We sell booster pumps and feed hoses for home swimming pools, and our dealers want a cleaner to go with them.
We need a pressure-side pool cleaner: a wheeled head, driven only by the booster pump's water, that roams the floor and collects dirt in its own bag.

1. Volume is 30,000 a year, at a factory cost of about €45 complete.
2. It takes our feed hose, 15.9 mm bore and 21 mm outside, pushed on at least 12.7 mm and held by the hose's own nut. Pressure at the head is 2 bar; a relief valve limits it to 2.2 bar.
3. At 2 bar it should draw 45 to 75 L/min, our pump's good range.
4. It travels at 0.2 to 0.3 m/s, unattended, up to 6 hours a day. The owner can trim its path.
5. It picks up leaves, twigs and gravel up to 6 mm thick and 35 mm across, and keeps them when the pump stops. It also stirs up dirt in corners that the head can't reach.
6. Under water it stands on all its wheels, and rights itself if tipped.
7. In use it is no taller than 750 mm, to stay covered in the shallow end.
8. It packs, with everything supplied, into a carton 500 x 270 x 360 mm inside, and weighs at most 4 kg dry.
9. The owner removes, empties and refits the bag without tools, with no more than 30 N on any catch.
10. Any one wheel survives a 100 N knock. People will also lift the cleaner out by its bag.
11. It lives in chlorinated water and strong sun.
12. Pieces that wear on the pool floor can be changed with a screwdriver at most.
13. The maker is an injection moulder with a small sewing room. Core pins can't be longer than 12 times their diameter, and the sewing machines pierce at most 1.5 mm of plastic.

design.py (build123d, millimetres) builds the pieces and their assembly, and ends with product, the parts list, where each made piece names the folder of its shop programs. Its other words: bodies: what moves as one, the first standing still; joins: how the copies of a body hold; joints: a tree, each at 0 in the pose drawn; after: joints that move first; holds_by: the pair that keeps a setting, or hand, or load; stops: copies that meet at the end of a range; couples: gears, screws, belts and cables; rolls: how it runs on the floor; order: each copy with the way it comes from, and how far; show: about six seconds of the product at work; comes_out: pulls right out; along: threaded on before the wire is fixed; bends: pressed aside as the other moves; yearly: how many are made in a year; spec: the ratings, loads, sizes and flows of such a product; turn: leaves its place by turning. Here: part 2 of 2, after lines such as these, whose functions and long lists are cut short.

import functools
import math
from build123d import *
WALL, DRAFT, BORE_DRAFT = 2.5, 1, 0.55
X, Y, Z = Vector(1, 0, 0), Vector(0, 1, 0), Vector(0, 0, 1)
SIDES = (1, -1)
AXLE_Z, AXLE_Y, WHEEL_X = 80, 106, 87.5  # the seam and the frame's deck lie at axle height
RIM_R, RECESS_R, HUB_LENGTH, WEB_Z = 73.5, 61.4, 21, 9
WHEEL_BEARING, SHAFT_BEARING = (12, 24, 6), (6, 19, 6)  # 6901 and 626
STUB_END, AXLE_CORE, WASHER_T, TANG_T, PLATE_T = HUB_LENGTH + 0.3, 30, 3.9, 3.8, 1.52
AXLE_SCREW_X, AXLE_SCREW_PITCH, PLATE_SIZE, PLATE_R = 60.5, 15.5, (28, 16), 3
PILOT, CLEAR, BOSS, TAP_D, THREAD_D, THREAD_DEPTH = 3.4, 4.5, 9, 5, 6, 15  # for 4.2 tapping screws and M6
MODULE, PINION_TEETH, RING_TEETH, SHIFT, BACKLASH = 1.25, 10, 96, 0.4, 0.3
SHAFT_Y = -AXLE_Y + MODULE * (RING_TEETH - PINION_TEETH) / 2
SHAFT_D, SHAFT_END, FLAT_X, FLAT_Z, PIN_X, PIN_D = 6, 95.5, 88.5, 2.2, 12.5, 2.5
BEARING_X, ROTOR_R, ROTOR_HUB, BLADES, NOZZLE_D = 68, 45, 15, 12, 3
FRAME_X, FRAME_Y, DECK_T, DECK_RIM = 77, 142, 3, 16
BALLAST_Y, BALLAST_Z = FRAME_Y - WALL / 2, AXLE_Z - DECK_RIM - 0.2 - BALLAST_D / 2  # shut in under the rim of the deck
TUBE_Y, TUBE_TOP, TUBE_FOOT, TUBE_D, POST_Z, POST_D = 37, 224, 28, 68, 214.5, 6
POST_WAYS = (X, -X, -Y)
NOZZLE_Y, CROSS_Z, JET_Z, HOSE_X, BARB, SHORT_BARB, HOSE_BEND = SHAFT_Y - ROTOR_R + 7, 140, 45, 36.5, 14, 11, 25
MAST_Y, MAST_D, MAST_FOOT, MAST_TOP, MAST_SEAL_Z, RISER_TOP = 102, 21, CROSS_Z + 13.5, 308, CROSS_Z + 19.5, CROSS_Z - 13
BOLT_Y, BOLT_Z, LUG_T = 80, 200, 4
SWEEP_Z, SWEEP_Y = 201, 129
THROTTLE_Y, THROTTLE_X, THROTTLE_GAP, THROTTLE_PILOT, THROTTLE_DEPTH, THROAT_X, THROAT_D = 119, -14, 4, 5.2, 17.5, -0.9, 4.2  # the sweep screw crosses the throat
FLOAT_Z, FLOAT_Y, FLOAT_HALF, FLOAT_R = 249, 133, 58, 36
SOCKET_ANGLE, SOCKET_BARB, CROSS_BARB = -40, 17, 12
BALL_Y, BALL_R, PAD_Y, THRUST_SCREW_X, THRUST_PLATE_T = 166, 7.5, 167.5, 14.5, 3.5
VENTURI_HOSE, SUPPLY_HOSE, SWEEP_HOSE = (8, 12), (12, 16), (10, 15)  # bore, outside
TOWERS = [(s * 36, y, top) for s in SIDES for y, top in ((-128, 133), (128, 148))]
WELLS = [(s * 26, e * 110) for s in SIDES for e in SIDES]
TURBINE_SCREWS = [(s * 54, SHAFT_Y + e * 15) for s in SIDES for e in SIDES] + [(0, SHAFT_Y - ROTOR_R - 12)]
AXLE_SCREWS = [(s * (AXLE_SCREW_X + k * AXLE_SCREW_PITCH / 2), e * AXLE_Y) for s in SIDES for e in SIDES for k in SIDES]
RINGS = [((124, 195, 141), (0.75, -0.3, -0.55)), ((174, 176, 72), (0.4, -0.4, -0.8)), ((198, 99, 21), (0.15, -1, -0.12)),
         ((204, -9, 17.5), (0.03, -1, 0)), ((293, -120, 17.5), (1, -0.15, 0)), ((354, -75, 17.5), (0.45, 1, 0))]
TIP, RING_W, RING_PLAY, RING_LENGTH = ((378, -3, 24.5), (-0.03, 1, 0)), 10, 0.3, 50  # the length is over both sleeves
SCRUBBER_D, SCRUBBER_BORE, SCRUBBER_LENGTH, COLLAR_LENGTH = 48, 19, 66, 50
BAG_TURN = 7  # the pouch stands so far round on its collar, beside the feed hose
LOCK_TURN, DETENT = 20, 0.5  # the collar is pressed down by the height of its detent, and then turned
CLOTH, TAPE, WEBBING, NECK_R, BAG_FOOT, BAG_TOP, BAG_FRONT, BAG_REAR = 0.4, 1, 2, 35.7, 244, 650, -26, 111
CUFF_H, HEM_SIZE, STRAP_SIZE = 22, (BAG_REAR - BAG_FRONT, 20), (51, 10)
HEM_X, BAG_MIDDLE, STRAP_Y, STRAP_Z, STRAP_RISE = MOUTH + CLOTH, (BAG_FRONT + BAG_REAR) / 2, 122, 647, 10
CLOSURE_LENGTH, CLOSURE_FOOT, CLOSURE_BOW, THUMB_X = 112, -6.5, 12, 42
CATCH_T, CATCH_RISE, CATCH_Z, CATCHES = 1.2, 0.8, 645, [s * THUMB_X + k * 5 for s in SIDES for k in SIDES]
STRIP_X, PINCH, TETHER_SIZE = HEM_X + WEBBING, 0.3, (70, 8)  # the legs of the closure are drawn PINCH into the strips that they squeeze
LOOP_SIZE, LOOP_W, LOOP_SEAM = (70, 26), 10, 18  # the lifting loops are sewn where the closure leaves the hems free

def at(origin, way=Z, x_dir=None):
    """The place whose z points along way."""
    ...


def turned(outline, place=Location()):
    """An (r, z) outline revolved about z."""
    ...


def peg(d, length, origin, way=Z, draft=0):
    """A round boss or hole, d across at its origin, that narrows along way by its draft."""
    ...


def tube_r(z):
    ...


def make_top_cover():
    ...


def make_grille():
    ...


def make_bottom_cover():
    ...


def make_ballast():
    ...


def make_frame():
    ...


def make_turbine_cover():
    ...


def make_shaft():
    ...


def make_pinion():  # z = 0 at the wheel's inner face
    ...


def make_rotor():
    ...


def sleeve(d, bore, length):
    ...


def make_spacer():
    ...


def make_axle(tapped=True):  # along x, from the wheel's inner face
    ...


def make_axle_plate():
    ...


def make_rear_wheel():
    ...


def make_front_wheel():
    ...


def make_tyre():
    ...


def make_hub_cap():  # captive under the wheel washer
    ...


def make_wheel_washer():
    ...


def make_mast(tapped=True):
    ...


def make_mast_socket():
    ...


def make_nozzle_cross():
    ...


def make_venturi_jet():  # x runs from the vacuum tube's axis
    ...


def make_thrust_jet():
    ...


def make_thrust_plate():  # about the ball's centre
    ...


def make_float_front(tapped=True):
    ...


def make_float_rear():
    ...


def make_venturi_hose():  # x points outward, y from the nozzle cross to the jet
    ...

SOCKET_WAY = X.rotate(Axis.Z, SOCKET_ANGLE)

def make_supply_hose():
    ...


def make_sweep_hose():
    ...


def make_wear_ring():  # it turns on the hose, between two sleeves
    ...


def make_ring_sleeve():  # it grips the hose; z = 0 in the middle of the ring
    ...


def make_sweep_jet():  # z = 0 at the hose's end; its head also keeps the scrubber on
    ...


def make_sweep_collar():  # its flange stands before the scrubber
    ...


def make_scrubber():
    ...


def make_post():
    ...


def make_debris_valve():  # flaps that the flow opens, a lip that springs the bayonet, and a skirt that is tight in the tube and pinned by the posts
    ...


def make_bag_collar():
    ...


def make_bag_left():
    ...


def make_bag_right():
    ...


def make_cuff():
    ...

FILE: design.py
def tape(size, thickness):
    with BuildPart() as part:
        with BuildSketch():
            RectangleRounded(*size, 1)
        extrude(amount=thickness)
    return part.part


def make_hem():
    return tape(HEM_SIZE, WEBBING)


def make_strap():
    return tape(STRAP_SIZE, TAPE)


def make_tether():  # sewn at one end to the closure's tab and at the other to the hem
    return tape(TETHER_SIZE, WEBBING)

def make_lifting_loop():  # folded webbing, sewn on by both its ends; y = 0 at the hem's top, and z points outward
    length, width = LOOP_SIZE
    with BuildPart() as part:
        with BuildSketch(Plane.YZ):
            with Locations((length / 2, width / 2)):
                SlotOverall(length, width)
                SlotOverall(length - 2 * TAPE, width - 2 * TAPE, mode=Mode.SUBTRACT)
            Polygon((-LOOP_SEAM, 0), (7, 0), (7, 2 * TAPE), (-LOOP_SEAM, 2 * TAPE), align=None)
        extrude(amount=LOOP_W / 2, both=True)
    return part.part


def make_catch_strip():  # its catches lead the closure on at 10 degrees and let it go at 45
    top = CATCH_T + CATCH_RISE
    with BuildPart() as part:
        with BuildSketch():
            RectangleRounded(CLOSURE_LENGTH - 6, 11, 1.5)
        extrude(amount=CATCH_T, taper=20)
        for x in CATCHES:
            with BuildSketch(Plane.YZ.offset(x)):
                Polygon((-3, CATCH_T), (3, CATCH_T), (-1.5, top), (CATCH_RISE - 3, top), align=None)
            extrude(amount=2.5, both=True)
    return part.part


def closure_windows():
    with BuildPart() as part:
        with BuildSketch(Plane.XZ.offset(3)):
            with Locations(*[(x, 1) for x in CATCHES]):
                Rectangle(6.4, 8.1)
        extrude(amount=6)
    return part.part


def closure_channel():
    """The room between the closure's legs, which flare at their feet."""
    r = STRIP_X + CATCH_T - PINCH
    with BuildPart() as part:
        with BuildSketch(Plane.YZ):
            with BuildLine():
                Polyline((0, CLOSURE_FOOT), (STRIP_X + WEBBING, CLOSURE_FOOT), (r + 0.17, CLOSURE_FOOT + 1.8), (r, CLOSURE_BOW))
                RadiusArc((r, CLOSURE_BOW), (0, CLOSURE_BOW + r), -r)
                mirror(about=Plane.YZ)
            make_face()
        extrude(amount=CLOSURE_LENGTH / 2 + 3, both=True)
    return part.part


def make_closure():  # along x; z = 0 at the catches
    r, foot = STRIP_X + CATCH_T - PINCH + 1.6, CLOSURE_FOOT
    with BuildPart() as part:
        with BuildSketch(Plane.YZ):
            with BuildLine():
                Polyline((0, foot), (r + 0.9, foot), (r + 0.8, foot + 1.7), (r + 0.15, foot + 2.3), (r, CLOSURE_BOW))
                RadiusArc((r, CLOSURE_BOW), (0, CLOSURE_BOW + r), -r)
                mirror(about=Plane.YZ)
            make_face()
        extrude(amount=CLOSURE_LENGTH / 2, both=True)
        with BuildSketch(Plane.XY.offset(foot)):
            Rectangle(CLOSURE_LENGTH, 30)
        extrude(amount=30, taper=2, mode=Mode.INTERSECT)
        for s in SIDES:  # thumb pads: wedges round the windows
            for z, width, rise in ((foot, 21, 3.2), (7, 20, 0.3)):
                with BuildSketch(Plane((s * THUMB_X, 0.5 - r, z))):
                    Rectangle(width, rise + 0.5, align=(Align.CENTER, Align.MAX))
            loft()
        with BuildSketch(Plane((-THUMB_X, STRIP_X + WEBBING + 0.6, foot))):  # sewing tab for the tether
            Rectangle(14, 1.2)
        extrude(amount=-TETHER_SIZE[1] - 0.5, taper=BORE_DRAFT)
        add([closure_channel(), *(Rot(0, 0, turn) * closure_windows() for turn in (0, 180))], mode=Mode.SUBTRACT)
    return part.part


def make_hose_clip():  # grips a feed hose of 21 outside; y = 0 at the strap's end
    half, ring = 7, Vector(-1, 25)
    with BuildPart() as part:
        for place, size in (((-0.7, -4), (1.4, 16)), ((-1, 8), (8, 13)), (ring + (14, 5), (9, 2.4))):  # sewing tab, buckle, finger tab
            with BuildSketch(), Locations(place):
                RectangleRounded(*size, 0.6)
            extrude(amount=half, taper=BORE_DRAFT)
        add(peg(24.4, half, ring, Z, BORE_DRAFT))
        for place, size in (((-1, 8), (4, 8.5)), (ring + (-12, 0), (12, 15))):  # hollow, mouth
            with BuildSketch(), Locations(place):
                RectangleRounded(*size, 1)
            extrude(amount=half, taper=-DRAFT, mode=Mode.SUBTRACT)
        add(peg(20.2, half, ring, Z, -BORE_DRAFT), mode=Mode.SUBTRACT)
        mirror(about=Plane.XY)
    return part.part


# ---------------------------------------------------------------- bought parts

def pan_screw(d, length, head, height, point):
    with BuildPart() as part:
        add(turned([(0, -length), (point[0] / 2, -length), (d / 2, point[1] - length), (d / 2, 0), (head / 2, 0), (head / 2, 0.45 * height), (0.43 * head, 0.78 * height), (0.3 * head, height), (0, height)]))
        with BuildSketch(Plane.XY.offset(height)):
            Rectangle(0.55 * head, 0.13 * head)
            Rectangle(0.13 * head, 0.55 * head)
        extrude(amount=-0.6 * height, mode=Mode.SUBTRACT)
    return part.part


def pin(d, z0, z1, chamfer):
    return turned([(0, z0), (d / 2 - chamfer, z0), (d / 2, z0 + chamfer), (d / 2, z1), (0, z1)])


def make_nut():
    with BuildPart() as part:
        with BuildSketch():
            RegularPolygon(3.5, 6, major_radius=False)
        extrude(amount=3.2)
        add(peg(6.6, 1.8, (0, 0, 3.2), Z, 15))
        Hole(2)
    return part.part


def bearing_rings(bore, d, width):
    race = bore + 0.32 * (d - bore)
    return sleeve(race, bore, width), sleeve(d, race + 0.2, width)


def o_ring(bore, cord):
    return Solid.make_torus((bore + cord) / 2, cord / 2)


def hose_clamp(size):
    """A ratchet clamp, closed on hose of that size."""
    r = size[1] / 2 - 0.15
    with BuildPart() as part:
        with BuildSketch():
            Circle(r + 2)
            with Locations((r + 2, 0)):
                RectangleRounded(5, 7, 1)
            Circle(r, mode=Mode.SUBTRACT)
        extrude(amount=6)
    return part.part


if __name__ == "__main__":
    screw, long_screw = (pan_screw(4.2, length, 8, 3.49, (0.8, 3.36)) for length in (16, 19))
    m6 = pan_screw(6, 16, 12, 4.6, (4.7, 0.7))
    wheel_inner, wheel_outer = bearing_rings(*WHEEL_BEARING)
    shaft_inner, shaft_outer = bearing_rings(*SHAFT_BEARING)
    axle, plate, pinion, spacer, tyre, cap, washer = make_axle(), make_axle_plate(), make_pinion(), make_spacer(), make_tyre(), make_hub_cap(), make_wheel_washer()
    front, rear, jet, post, ring, hem, catch = make_front_wheel(), make_rear_wheel(), make_venturi_jet(), make_post(), make_wear_ring(), make_hem(), make_catch_strip()
    ring_sleeve, venturi_hose, venturi_clamp, supply_clamp = make_ring_sleeve(), make_venturi_hose(), hose_clamp(VENTURI_HOSE), hose_clamp(SUPPLY_HOSE)
    loop = make_lifting_loop()
    corners = [(s, e) for e in (-1, 1) for s in SIDES]
    wheels = [at((s * WHEEL_X, e * AXLE_Y, AXLE_Z), X * s, Y) for s, e in corners]
    shaft, ball = Pos(0, SHAFT_Y, AXLE_Z), at((0, BALL_Y, AXLE_Z), Y, X)
    cross, low = Vector(0, NOZZLE_Y, CROSS_Z), Vector(0, TUBE_Y, JET_Z)
    socket, float_middle = Vector(0, MAST_Y, CROSS_Z), (0, FLOAT_Y + FLOAT_HALF + 1, FLOAT_Z)
    bag, tip = Pos(0, TUBE_Y) * Rot(0, 0, BAG_TURN), at(*TIP)
    strap = bag * Pos(STRIP_X, STRAP_Y, STRAP_Z) * Rot(STRAP_RISE, 0, 0)
    assembly = Compound(children=[
        Location() * make_frame(),  # Frame-1
        Location() * make_top_cover(),  # Top cover-1
        Location() * make_grille(),  # Grille-1
        Location() * make_bottom_cover(),  # Bottom cover-1
        at((0, BALLAST_Y, BALLAST_Z), X) * make_ballast(),  # Ballast-1
        *[at((x, y, top - WALL), -Z) * screw for x, y, top in TOWERS],  # Cover screw
        *[at((x, y, AXLE_Z - DECK_T - WALL), -Z) * screw for x, y in WELLS],  # Cover screw
        shaft * make_shaft(),  # Drive shaft-1
        shaft * Pos(PIN_X, 0, -6) * pin(PIN_D, 0, 12, 0.2),  # Cross pin-1
        shaft * at((0, 0, 0), X, Y) * make_rotor(),  # Rotor-1
        *[shaft * at(X * s * (ROTOR_HUB + 0.25), X * s) * spacer for s in SIDES],  # Spacer
        *[shaft * at(X * s * BEARING_X, X * s) * shaft_inner for s in SIDES],  # Shaft bearing inner
        *[shaft * at(X * s * BEARING_X, X * s) * shaft_outer for s in SIDES],  # Shaft bearing outer
        *[shaft * at(X * s * WHEEL_X, X * s, Y * s) * pinion for s in SIDES],  # Pinion
        Location() * make_turbine_cover(),  # Turbine cover-1
        *[Pos(x, y, AXLE_Z + WALL) * screw for x, y in TURBINE_SCREWS],  # Turbine screw
        *[at((s * WHEEL_X, e * AXLE_Y, AXLE_Z), Z, X * s) * axle for s, e in corners],  # Axle
        *[Pos(s * AXLE_SCREW_X, e * AXLE_Y, AXLE_Z + TANG_T) * plate for s, e in corners],  # Axle plate
        *[Pos(x, y, AXLE_Z + TANG_T + PLATE_T) * long_screw for x, y in AXLE_SCREWS],  # Axle screw
        *[place * front for place in wheels[:2]],  # Front wheel
        *[place * rear for place in wheels[2:]],  # Rear wheel
        *[place * Pos(0, 0, 14.75) * tyre for place in wheels],  # Tyre
        *[place * cap for place in wheels],  # Hub cap
        *[place * Pos(0, 0, z) * wheel_inner for place in wheels for z in (0, HUB_LENGTH - WHEEL_BEARING[2])],  # Wheel bearing inner
        *[place * Pos(0, 0, z) * wheel_outer for place in wheels for z in (0, HUB_LENGTH - WHEEL_BEARING[2])],  # Wheel bearing outer
        *[place * Pos(0, 0, STUB_END) * washer for place in wheels],  # Wheel washer
        *[place * Pos(0, 0, STUB_END + WASHER_T) * m6 for place in wheels],  # Wheel screw
        Pos(cross) * make_nozzle_cross(),  # Nozzle cross-1
        at(socket, Z, SOCKET_WAY) * make_mast_socket(),  # Mast socket-1
        Pos(0, 0, CROSS_Z) * make_supply_hose(),  # Supply hose-1
        *[at(p + way * 1.5, way, Z) * supply_clamp for p, way in ((cross + Y * CROSS_BARB, Y), (socket + SOCKET_WAY * SOCKET_BARB, SOCKET_WAY))],  # Supply clamp
        *[at(low, Z, X * s) * jet for s in SIDES],  # Venturi jet
        *[at((cross + low) / 2, X.cross(low - cross), X * s) * venturi_hose for s in SIDES],  # Venturi hose
        *[at(p + X * s * (HOSE_X + 0.5), X * s, Y) * venturi_clamp for s in SIDES for p in (cross, low)],  # Venturi clamp
        ball * Pos(0, 0, -4.85) * o_ring(11, 2),  # Thrust O-ring-1
        ball * make_thrust_jet(),  # Thrust jet-1
        ball * make_thrust_plate(),  # Thrust plate-1
        *[at((s * THRUST_SCREW_X, PAD_Y + THRUST_PLATE_T, AXLE_Z), Y) * screw for s in SIDES],  # Thrust screw
        Pos(0, MAST_Y) * make_mast(),  # Feed mast-1
        Pos(0, MAST_Y, MAST_SEAL_Z) * o_ring(18, 2),  # Mast O-ring-1
        at((LUG_T, BOLT_Y, BOLT_Z), X) * pan_screw(4, 14, 8, 3.1, (3.1, 0.48)),  # Mast bolt-1
        at((-3.23, BOLT_Y, BOLT_Z), -X, Z) * make_nut(),  # Mast nut-1
        at((THROTTLE_X - THROTTLE_GAP, THROTTLE_Y, SWEEP_Z), -X) * m6,  # Sweep screw-1
        at((0, FLOAT_Y + 13.5, FLOAT_Z), Y) * pin(THREAD_D, -27, 0, 0.6),  # Float stud-1
        at(float_middle, -Y) * make_float_front(),  # Float front-1
        at(float_middle, Y) * make_float_rear(),  # Float rear-1
        Location() * make_sweep_hose(),  # Sweep hose-1
        at((0, SWEEP_Y + 1.5, SWEEP_Z), Y, Z) * hose_clamp(SWEEP_HOSE),  # Sweep clamp-1
        *[at(p, way) * ring for p, way in RINGS],  # Wear ring
        *[at(p, Vector(way) * e) * ring_sleeve for p, way in RINGS for e in (-1, 1)],  # Ring sleeve
        tip * make_sweep_collar(),  # Sweep collar-1
        tip * Pos(0, 0, COLLAR_LENGTH) * make_sweep_jet(),  # Sweep jet-1
        tip * make_scrubber(),  # Scrubber-1

        *[at(Vector(0, TUBE_Y, POST_Z) + way * tube_r(POST_Z - 3), way, Z) * post for way in POST_WAYS],  # Post
        Pos(0, TUBE_Y, TUBE_TOP) * make_debris_valve(),  # Debris valve-1
        Pos(0, TUBE_Y) * make_bag_collar(),  # Bag collar-1
        bag * make_bag_left(),  # Bag left-1
        bag * make_bag_right(),  # Bag right-1
        bag * Pos(0, 0, BAG_FOOT) * make_cuff(),  # Cuff-1
        *[bag * at((s * HEM_X, BAG_MIDDLE, BAG_TOP - HEM_SIZE[1] / 2), X * s, Y * s) * hem for s in SIDES],  # Hem
        *[bag * at((s * STRIP_X, BAG_FRONT + 6, BAG_TOP), X * s, Y * s) * loop for s in SIDES],  # Lifting loop

        *[bag * at((s * STRIP_X, BAG_MIDDLE, CATCH_Z), X * s, Y * s) * catch for s in SIDES],  # Catch strip
        bag * at((0, BAG_MIDDLE, CATCH_Z), Z, Y) * make_closure(),  # Closure-1
        bag * at((-STRIP_X, BAG_MIDDLE - THUMB_X - 7 + TETHER_SIZE[0] / 2, CATCH_Z + CLOSURE_FOOT - 0.5 - TETHER_SIZE[1] / 2), -X, Y) * make_tether(),  # Tether-1
        strap * at((0, 0, 0), X, Y) * make_strap(),  # Strap-1
        strap * Pos(0, STRAP_SIZE[0] / 2) * make_hose_clip(),  # Hose clip-1
    ])


def made(material, finish, *names, **words):
    return {n: {"folder": n.lower().replace(" ", "_"), "material": material, "finish": finish, **words} for n in names}


def bought(what, material, *names, **words):
    return {n: {"bought": what, "material": material, **words} for n in names}


def copies(name, *numbers):
    return [f"{name}-{n}" for n in numbers]


def put(names, way=None, travel=30, **words):
    return {"put": [names] if isinstance(names, str) else names, **({"from": way, "travel": travel} if way else {}), **words}


def tapped_hole(mouth, way):
    return {"male": False, "d": THREAD_D, "pitch": 1, "from": Vector(mouth), "to": Vector(mouth) + way * THREAD_DEPTH}


WHITE, GREY, STEEL = "white plastic", "#8a949c plastic", "stainless steel 316"
WHEELS = [("front left", "Front wheel-1", 1, -1), ("front right", "Front wheel-2", -1, -1), ("rear left", "Rear wheel-1", 1, 1), ("rear right", "Rear wheel-2", -1, 1)]
BAG = ["Bag collar-1", "Bag left-1", "Bag right-1", "Cuff-1", "Hem-1", "Hem-2", "Catch strip-1", "Catch strip-2", "Closure-1", "Tether-1", "Strap-1", "Hose clip-1", "Lifting loop-1", "Lifting loop-2"]
RING_COPIES, SLEEVE_COPIES = copies("Wear ring", *range(1, len(RINGS) + 1)), copies("Ring sleeve", *range(1, 2 * len(RINGS) + 1))
BAG_X, BAG_Y, TIP_WAY = X.rotate(Axis.Z, BAG_TURN), Y.rotate(Axis.Z, BAG_TURN), Vector(TIP[1]).normalized()
INLET = [0, MAST_Y, MAST_TOP - 2]


def wheel_steps(n, wheel, s):
    out = X * s
    rings = [copies("Wheel bearing inner", k) + copies("Wheel bearing outer", k) for k in (2 * n - 1, 2 * n)]
    return [{"group": f"wheel {n}", "steps": [put(wheel), put(rings[0], -out), put(rings[1], out), put(f"Tyre-{n}", out), put(f"Hub cap-{n}", out)]},
            put(f"@wheel {n}", out, 40), put(f"Wheel washer-{n}", out), put(f"Wheel screw-{n}", out)]


def shaft_steps(n, s):
    return [put(f"Spacer-{n}", X * s, 90), put([f"Shaft bearing inner-{n}", f"Shaft bearing outer-{n}"], X * s, 40), put(f"Pinion-{n}", X * s)]


def venturi_steps(n, s):
    return [put(f"Venturi jet-{n}", path=[X * s * -26, Z * -40]),
            {"group": f"venturi hose {n}", "steps": [put(f"Venturi hose-{n}"), put(copies("Venturi clamp", 2 * n - 1, 2 * n), X * -s, 12)]}, put(f"@venturi hose {n}", X * s, 60)]


product = {
    "name": "Pressure-side pool cleaner",
    "yearly": 30000,
    "pieces": {
        **made("ASA", WHITE, "Frame", "Top cover", "Bottom cover", "Turbine cover", "Hub cap", "Nozzle cross", "Mast socket", "Venturi jet", "Float rear"),
        **made("ASA", "black plastic", "Grille"),
        **made("ASA", WHITE, "Feed mast", threads=[tapped_hole((0, FLOAT_Y - MAST_Y, FLOAT_Z), -Y)]),
        **made("ASA", WHITE, "Float front", threads=[tapped_hole((0, 0, FLOAT_HALF + 1), -Z)]),
        **made("acetal (POM)", WHITE, "Axle", threads=[tapped_hole((STUB_END, 0, 0), -X)]),
        **made("acetal (POM)", WHITE, "Front wheel", "Rear wheel", "Rotor", "Pinion", "Spacer", "Thrust jet", "Thrust plate", "Sweep jet", "Sweep collar", "Post"),
        **made("acetal (POM)", GREY, "Wheel washer"),
        **made("PP", WHITE, "Bag collar"),
        **made("PP", GREY, "Catch strip", "Hose clip"),
        **made("PP", GREY, "Closure", flexible=True),
        **made("rubber EPDM", "#b4bac0 rubber", "Tyre", "Debris valve"),
        **made("TPU", WHITE, "Wear ring", "Ring sleeve"),
        **made("foam", "#d2d6da foam", "Scrubber"),
        **made("fabric", "white fabric", "Bag left", "Bag right", "Cuff", "Hem", "Strap", "Tether", "Lifting loop"),
        **made(STEEL, "stainless steel", "Drive shaft", "Axle plate", "Ballast"),
        **bought("TAPPING 4.2x16", STEEL, "Cover screw", "Turbine screw", "Thrust screw"),
        **bought("TAPPING 4.2x19", STEEL, "Axle screw"),
        **bought("ISO7045 M6x16", "PA6", "Wheel screw", finish=GREY),
        **bought("thread-forming pan head screw DIN 7500 M6x16", STEEL, "Sweep screw", finish="stainless steel", threads=[{"male": True, "d": THREAD_D, "pitch": -1, "from": [0, 0, 0], "to": [0, 0, -16]}]),
        **bought("ISO7045 M4x14", STEEL, "Mast bolt"),
        **bought("ISO10511 M4", STEEL, "Mast nut"),
        **bought("ROD M6x27", STEEL, "Float stud"),
        **bought("ISO2338 2.5x12", STEEL, "Cross pin"),
        **bought("BEARING 626", STEEL, "Shaft bearing inner", "Shaft bearing outer"),
        **bought("BEARING 6901", STEEL, "Wheel bearing inner", "Wheel bearing outer"),
        **bought("ORING 18x2", "rubber EPDM", "Mast O-ring"),
        **bought("ORING 11x2", "rubber EPDM", "Thrust O-ring"),
        **bought("soft PVC hose 8 x 12, 65 Shore A", "TPE", "Venturi hose", finish=WHITE),
        **bought("polyurethane hose 12 x 16", "TPU", "Supply hose", finish=WHITE),
        **bought("polyurethane hose 10 x 15", "TPU", "Sweep hose", finish=WHITE),
        **bought("ratchet hose clamp 12", "acetal (POM)", "Venturi clamp", finish=WHITE),
        **bought("ratchet hose clamp 16", "acetal (POM)", "Supply clamp", finish=WHITE),
        **bought("ratchet hose clamp 15", "acetal (POM)", "Sweep clamp", finish=WHITE),
    },
    "bodies": {
        "frame": ["Frame-1"],
        "turbine": ["Drive shaft-1", "Cross pin-1", "Rotor-1", *(f"{name}-{n}" for name in ("Spacer", "Shaft bearing inner", "Pinion") for n in (1, 2))],
        **{name: [wheel, f"Tyre-{n}", f"Hub cap-{n}", *copies("Wheel bearing outer", 2 * n - 1, 2 * n)] for n, (name, wheel, s, e) in enumerate(WHEELS, 1)},
        "thrust jet": ["Thrust jet-1"],
        "sweep screw": ["Sweep screw-1"],
        **{f"ring {n}": [ring] for n, ring in enumerate(RING_COPIES, 1)},
        "bag": BAG,
    },
    "joins": [
        ["Grille-1", "Top cover-1", "glue"], ["Cross pin-1", "Drive shaft-1", "press"], ["Nozzle cross-1", "Turbine cover-1", "glue"], ["Mast socket-1", "Frame-1", "glue"],
        ["Float rear-1", "Float front-1", "weld"], ["Supply clamp-1", "Supply hose-1", "clamp"], ["Supply clamp-2", "Supply hose-1", "clamp"], ["Sweep clamp-1", "Sweep hose-1", "clamp"],
        ["Supply hose-1", "Nozzle cross-1", "press"], ["Supply hose-1", "Mast socket-1", "press"], ["Sweep hose-1", "Feed mast-1", "press"],
        ["Sweep jet-1", "Sweep hose-1", "press"], ["Sweep collar-1", "Sweep hose-1", "press"], ["Scrubber-1", "Sweep collar-1", "press"],
        *[[copy, "Sweep hose-1", "press"] for copy in SLEEVE_COPIES], ["Debris valve-1", "Frame-1", "press"],
        *[[post, "Frame-1", "snap"] for post in copies("Post", 1, 2, 3)],
        *[join for n in (1, 2) for join in (
            [f"Pinion-{n}", "Drive shaft-1", "snap"], [f"Venturi jet-{n}", "Frame-1", "glue"], [f"Venturi hose-{n}", f"Venturi jet-{n}", "press"], [f"Venturi hose-{n}", "Nozzle cross-1", "press"],
            [f"Venturi clamp-{2 * n - 1}", f"Venturi hose-{n}", "clamp"], [f"Venturi clamp-{2 * n}", f"Venturi hose-{n}", "clamp"],
            [BAG[n], "Bag collar-1", "sew"], [BAG[n], "Cuff-1", "sew"], [BAG[n], f"Hem-{n}", "sew"], [f"Catch strip-{n}", f"Hem-{n}", "sew"], [f"Lifting loop-{n}", f"Hem-{n}", "sew"], ["Closure-1", f"Catch strip-{n}", "snap"])],
        *[join for n, (name, wheel, s, e) in enumerate(WHEELS, 1) for join in (
            [f"Tyre-{n}", wheel, "press"], [f"Hub cap-{n}", wheel, "press"], [f"Wheel bearing outer-{2 * n - 1}", wheel, "press"], [f"Wheel bearing outer-{2 * n}", wheel, "press"])],
        ["Bag left-1", "Bag right-1", "sew"], ["Strap-1", "Hem-1", "sew"], ["Hose clip-1", "Strap-1", "sew"], ["Tether-1", "Hem-2", "sew"], ["Tether-1", "Closure-1", "sew"],
    ],
    "joints": [
        {"name": "turbine", "type": "hinge", "on": "frame", "moves": "turbine", "at": [0, SHAFT_Y, AXLE_Z], "axis": X},
        *[{"name": name, "type": "hinge", "on": "frame", "moves": name, "at": [s * (WHEEL_X + HUB_LENGTH / 2), e * AXLE_Y, AXLE_Z], "axis": X} for name, wheel, s, e in WHEELS],
        {"name": "aim", "type": "ball", "on": "frame", "moves": "thrust jet", "at": [0, BALL_Y, AXLE_Z], "axis": Y, "range": [-20, 20], "holds_by": ["Thrust O-ring-1", "Thrust jet-1"]},
        *[{"name": f"ring {n}", "type": "hinge", "on": "frame", "moves": f"ring {n}", "at": p, "axis": Vector(way).normalized()} for n, (p, way) in enumerate(RINGS, 1)],
        # The screw forms its own thread in an undersize hole, which seals it and keeps the setting
        {"name": "sweep", "type": "screw", "on": "frame", "moves": "sweep screw", "at": [THROTTLE_X, THROTTLE_Y, SWEEP_Z], "axis": X, "pitch": 1, "range": [-360 * 12, 360 * THROTTLE_GAP], "comes_out": True,
         "holds_by": ["Sweep screw-1", "Feed mast-1"]},
        {"name": "bag lock", "type": "turn-slide", "on": "frame", "moves": "bag", "at": [0, TUBE_Y, TUBE_TOP], "axis": Z, "range": {"slide": [-DETENT, 0], "turn": [0, LOCK_TURN]},
         "after": {"bag lock.slide": -DETENT}, "holds_by": ["Debris valve-1", "Bag collar-1"]},
    ],
    "stops": [{"joint": "bag lock.turn", "at": end, "between": ["Bag collar-1", "Post-1"]} for end in (0, LOCK_TURN)]
    + [{"joint": "sweep", "at": 360 * THROTTLE_GAP, "between": ["Sweep screw-1", "Feed mast-1"]}],
    "bends": [["Debris valve-1", "Bag collar-1"]],
    "couples": [{"follows": name, "drive": "turbine", "ratio": PINION_TEETH / RING_TEETH, "between": [wheel, f"Pinion-{n}"]} for n, (name, wheel, s, e) in enumerate(WHEELS[:2], 1)],
    "rolls": {"along": -Y, "wheels": [[name, f"Tyre-{n}"] for n, (name, wheel, s, e) in enumerate(WHEELS, 1)], "driven_by": "front left"},
    "order": [
        put("Frame-1"),
        {"group": "turbine", "steps": [put("Drive shaft-1"), put("Cross pin-1", Z), put("Rotor-1", -X, 120), *shaft_steps(1, 1), *shaft_steps(2, -1)]},
        put("@turbine", Z, 190), put("Turbine cover-1", Z, 150), put(copies("Turbine screw", *range(1, 6)), Z),
        put(copies("Axle", 1, 2, 3, 4), Z), put(copies("Axle plate", 1, 2, 3, 4), Z), put(copies("Axle screw", *range(1, 9)), Z),
        {"group": "supply", "steps": [put("Supply hose-1"), put("Supply clamp-1", -Y, 12), put("Supply clamp-2", -SOCKET_WAY, 12), put("Nozzle cross-1", -Y, 20), put("Mast socket-1", -SOCKET_WAY, 20)]},
        put("@supply", Z, 130), *venturi_steps(1, 1), *venturi_steps(2, -1),
        put("Thrust O-ring-1", Y), put("Thrust jet-1", Y), put("Thrust plate-1", Y, 40), put(copies("Thrust screw", 1, 2), Y),
        {"group": "top", "steps": [put("Top cover-1"), put("Grille-1", -Y)]}, put("@top", Z, 160), put(copies("Cover screw", 1, 2, 3, 4), -Z, 90),
        {"group": "bottom", "steps": [put("Bottom cover-1"), put("Ballast-1", Z, 50)]}, put("@bottom", -Z, 80), put(copies("Cover screw", 5, 6, 7, 8), -Z, 90),
        {"group": "mast", "steps": [put("Feed mast-1"), put("Mast O-ring-1", -Z, 12), put("Sweep screw-1", -X), put("Float stud-1", Y)]},
        put("@mast", Z, 90), put("Mast bolt-1", X), put("Mast nut-1", -X), put("Debris valve-1", Z),
        *[put(f"Post-{n}", way, 12) for n, way in enumerate(POST_WAYS, 1)],
        *[step for n, (name, wheel, s, e) in enumerate(WHEELS, 1) for step in wheel_steps(n, wheel, s)],
        {"group": "float", "steps": [put("Float front-1"), put("Float rear-1", Y)]}, put("@float", Y),
        {"group": "tail", "steps": [put("Sweep hose-1"), *[put(copy, along="Sweep hose-1") for n, ring in enumerate(RING_COPIES) for copy in (SLEEVE_COPIES[2 * n], ring, SLEEVE_COPIES[2 * n + 1])], put("Sweep clamp-1", -Y, 12),
                                    put("Sweep collar-1", TIP_WAY, 55), put("Sweep jet-1", TIP_WAY), put("Scrubber-1", TIP_WAY, 70)]},
        put("@tail", Y),
        {"group": "bag", "steps": [put("Bag collar-1"), put("Bag left-1", BAG_X, 50), put("Bag right-1", -BAG_X, 50), put("Cuff-1", in_place="wound"), put("Hem-1", BAG_X), put("Hem-2", -BAG_X),
                                   put("Catch strip-1", BAG_X), put("Catch strip-2", -BAG_X), put("Lifting loop-1", BAG_X), put("Lifting loop-2", -BAG_X), put("Strap-1", BAG_X), put("Hose clip-1", BAG_Y), put("Tether-1", -BAG_X), put("Closure-1", Z)]},
        put("@bag", Z, 70, turn={"at": [0, TUBE_Y, TUBE_TOP], "axis": Z, "angle": LOCK_TURN}),
    ],
    "show": [{"move": {"aim.tilt": 18}, "seconds": 0.6}, {"move": {"aim.tilt": 0, "sweep": 720}, "seconds": 0.7},
             {"move": {"turbine": 360 * RING_TEETH / PINION_TEETH}, "seconds": 4, "steady": True}],
    "spec": {"use": "outdoor, wet", "loads": [{"in": "Feed mast-1", "bar": 2.2}],
             "work": [{"drive": "turbine", "by": "fluid", "out": "front left", "travel": 360 * PINION_TEETH / RING_TEETH}],
             "flows": [*[{"of": "water", "bar": 2, "in": INLET, "out": out, "bore": bore} for out, bore in (
                 ([0, NOZZLE_Y, CROSS_Z - 21], 2.5), ([25, TUBE_Y, JET_Z + 14], 2.5), ([-25, TUBE_Y, JET_Z + 14], 2.5), ([0, BALL_Y + 10, AXLE_Z], 3))],
                 {"of": "water", "bar": 2, "in": INLET, "out": Vector(TIP[0]) + TIP_WAY * (COLLAR_LENGTH + 10), "bore": 2, "open": {"sweep": 0}, "shut": {"sweep": 360 * THROTTLE_GAP}}]},
}
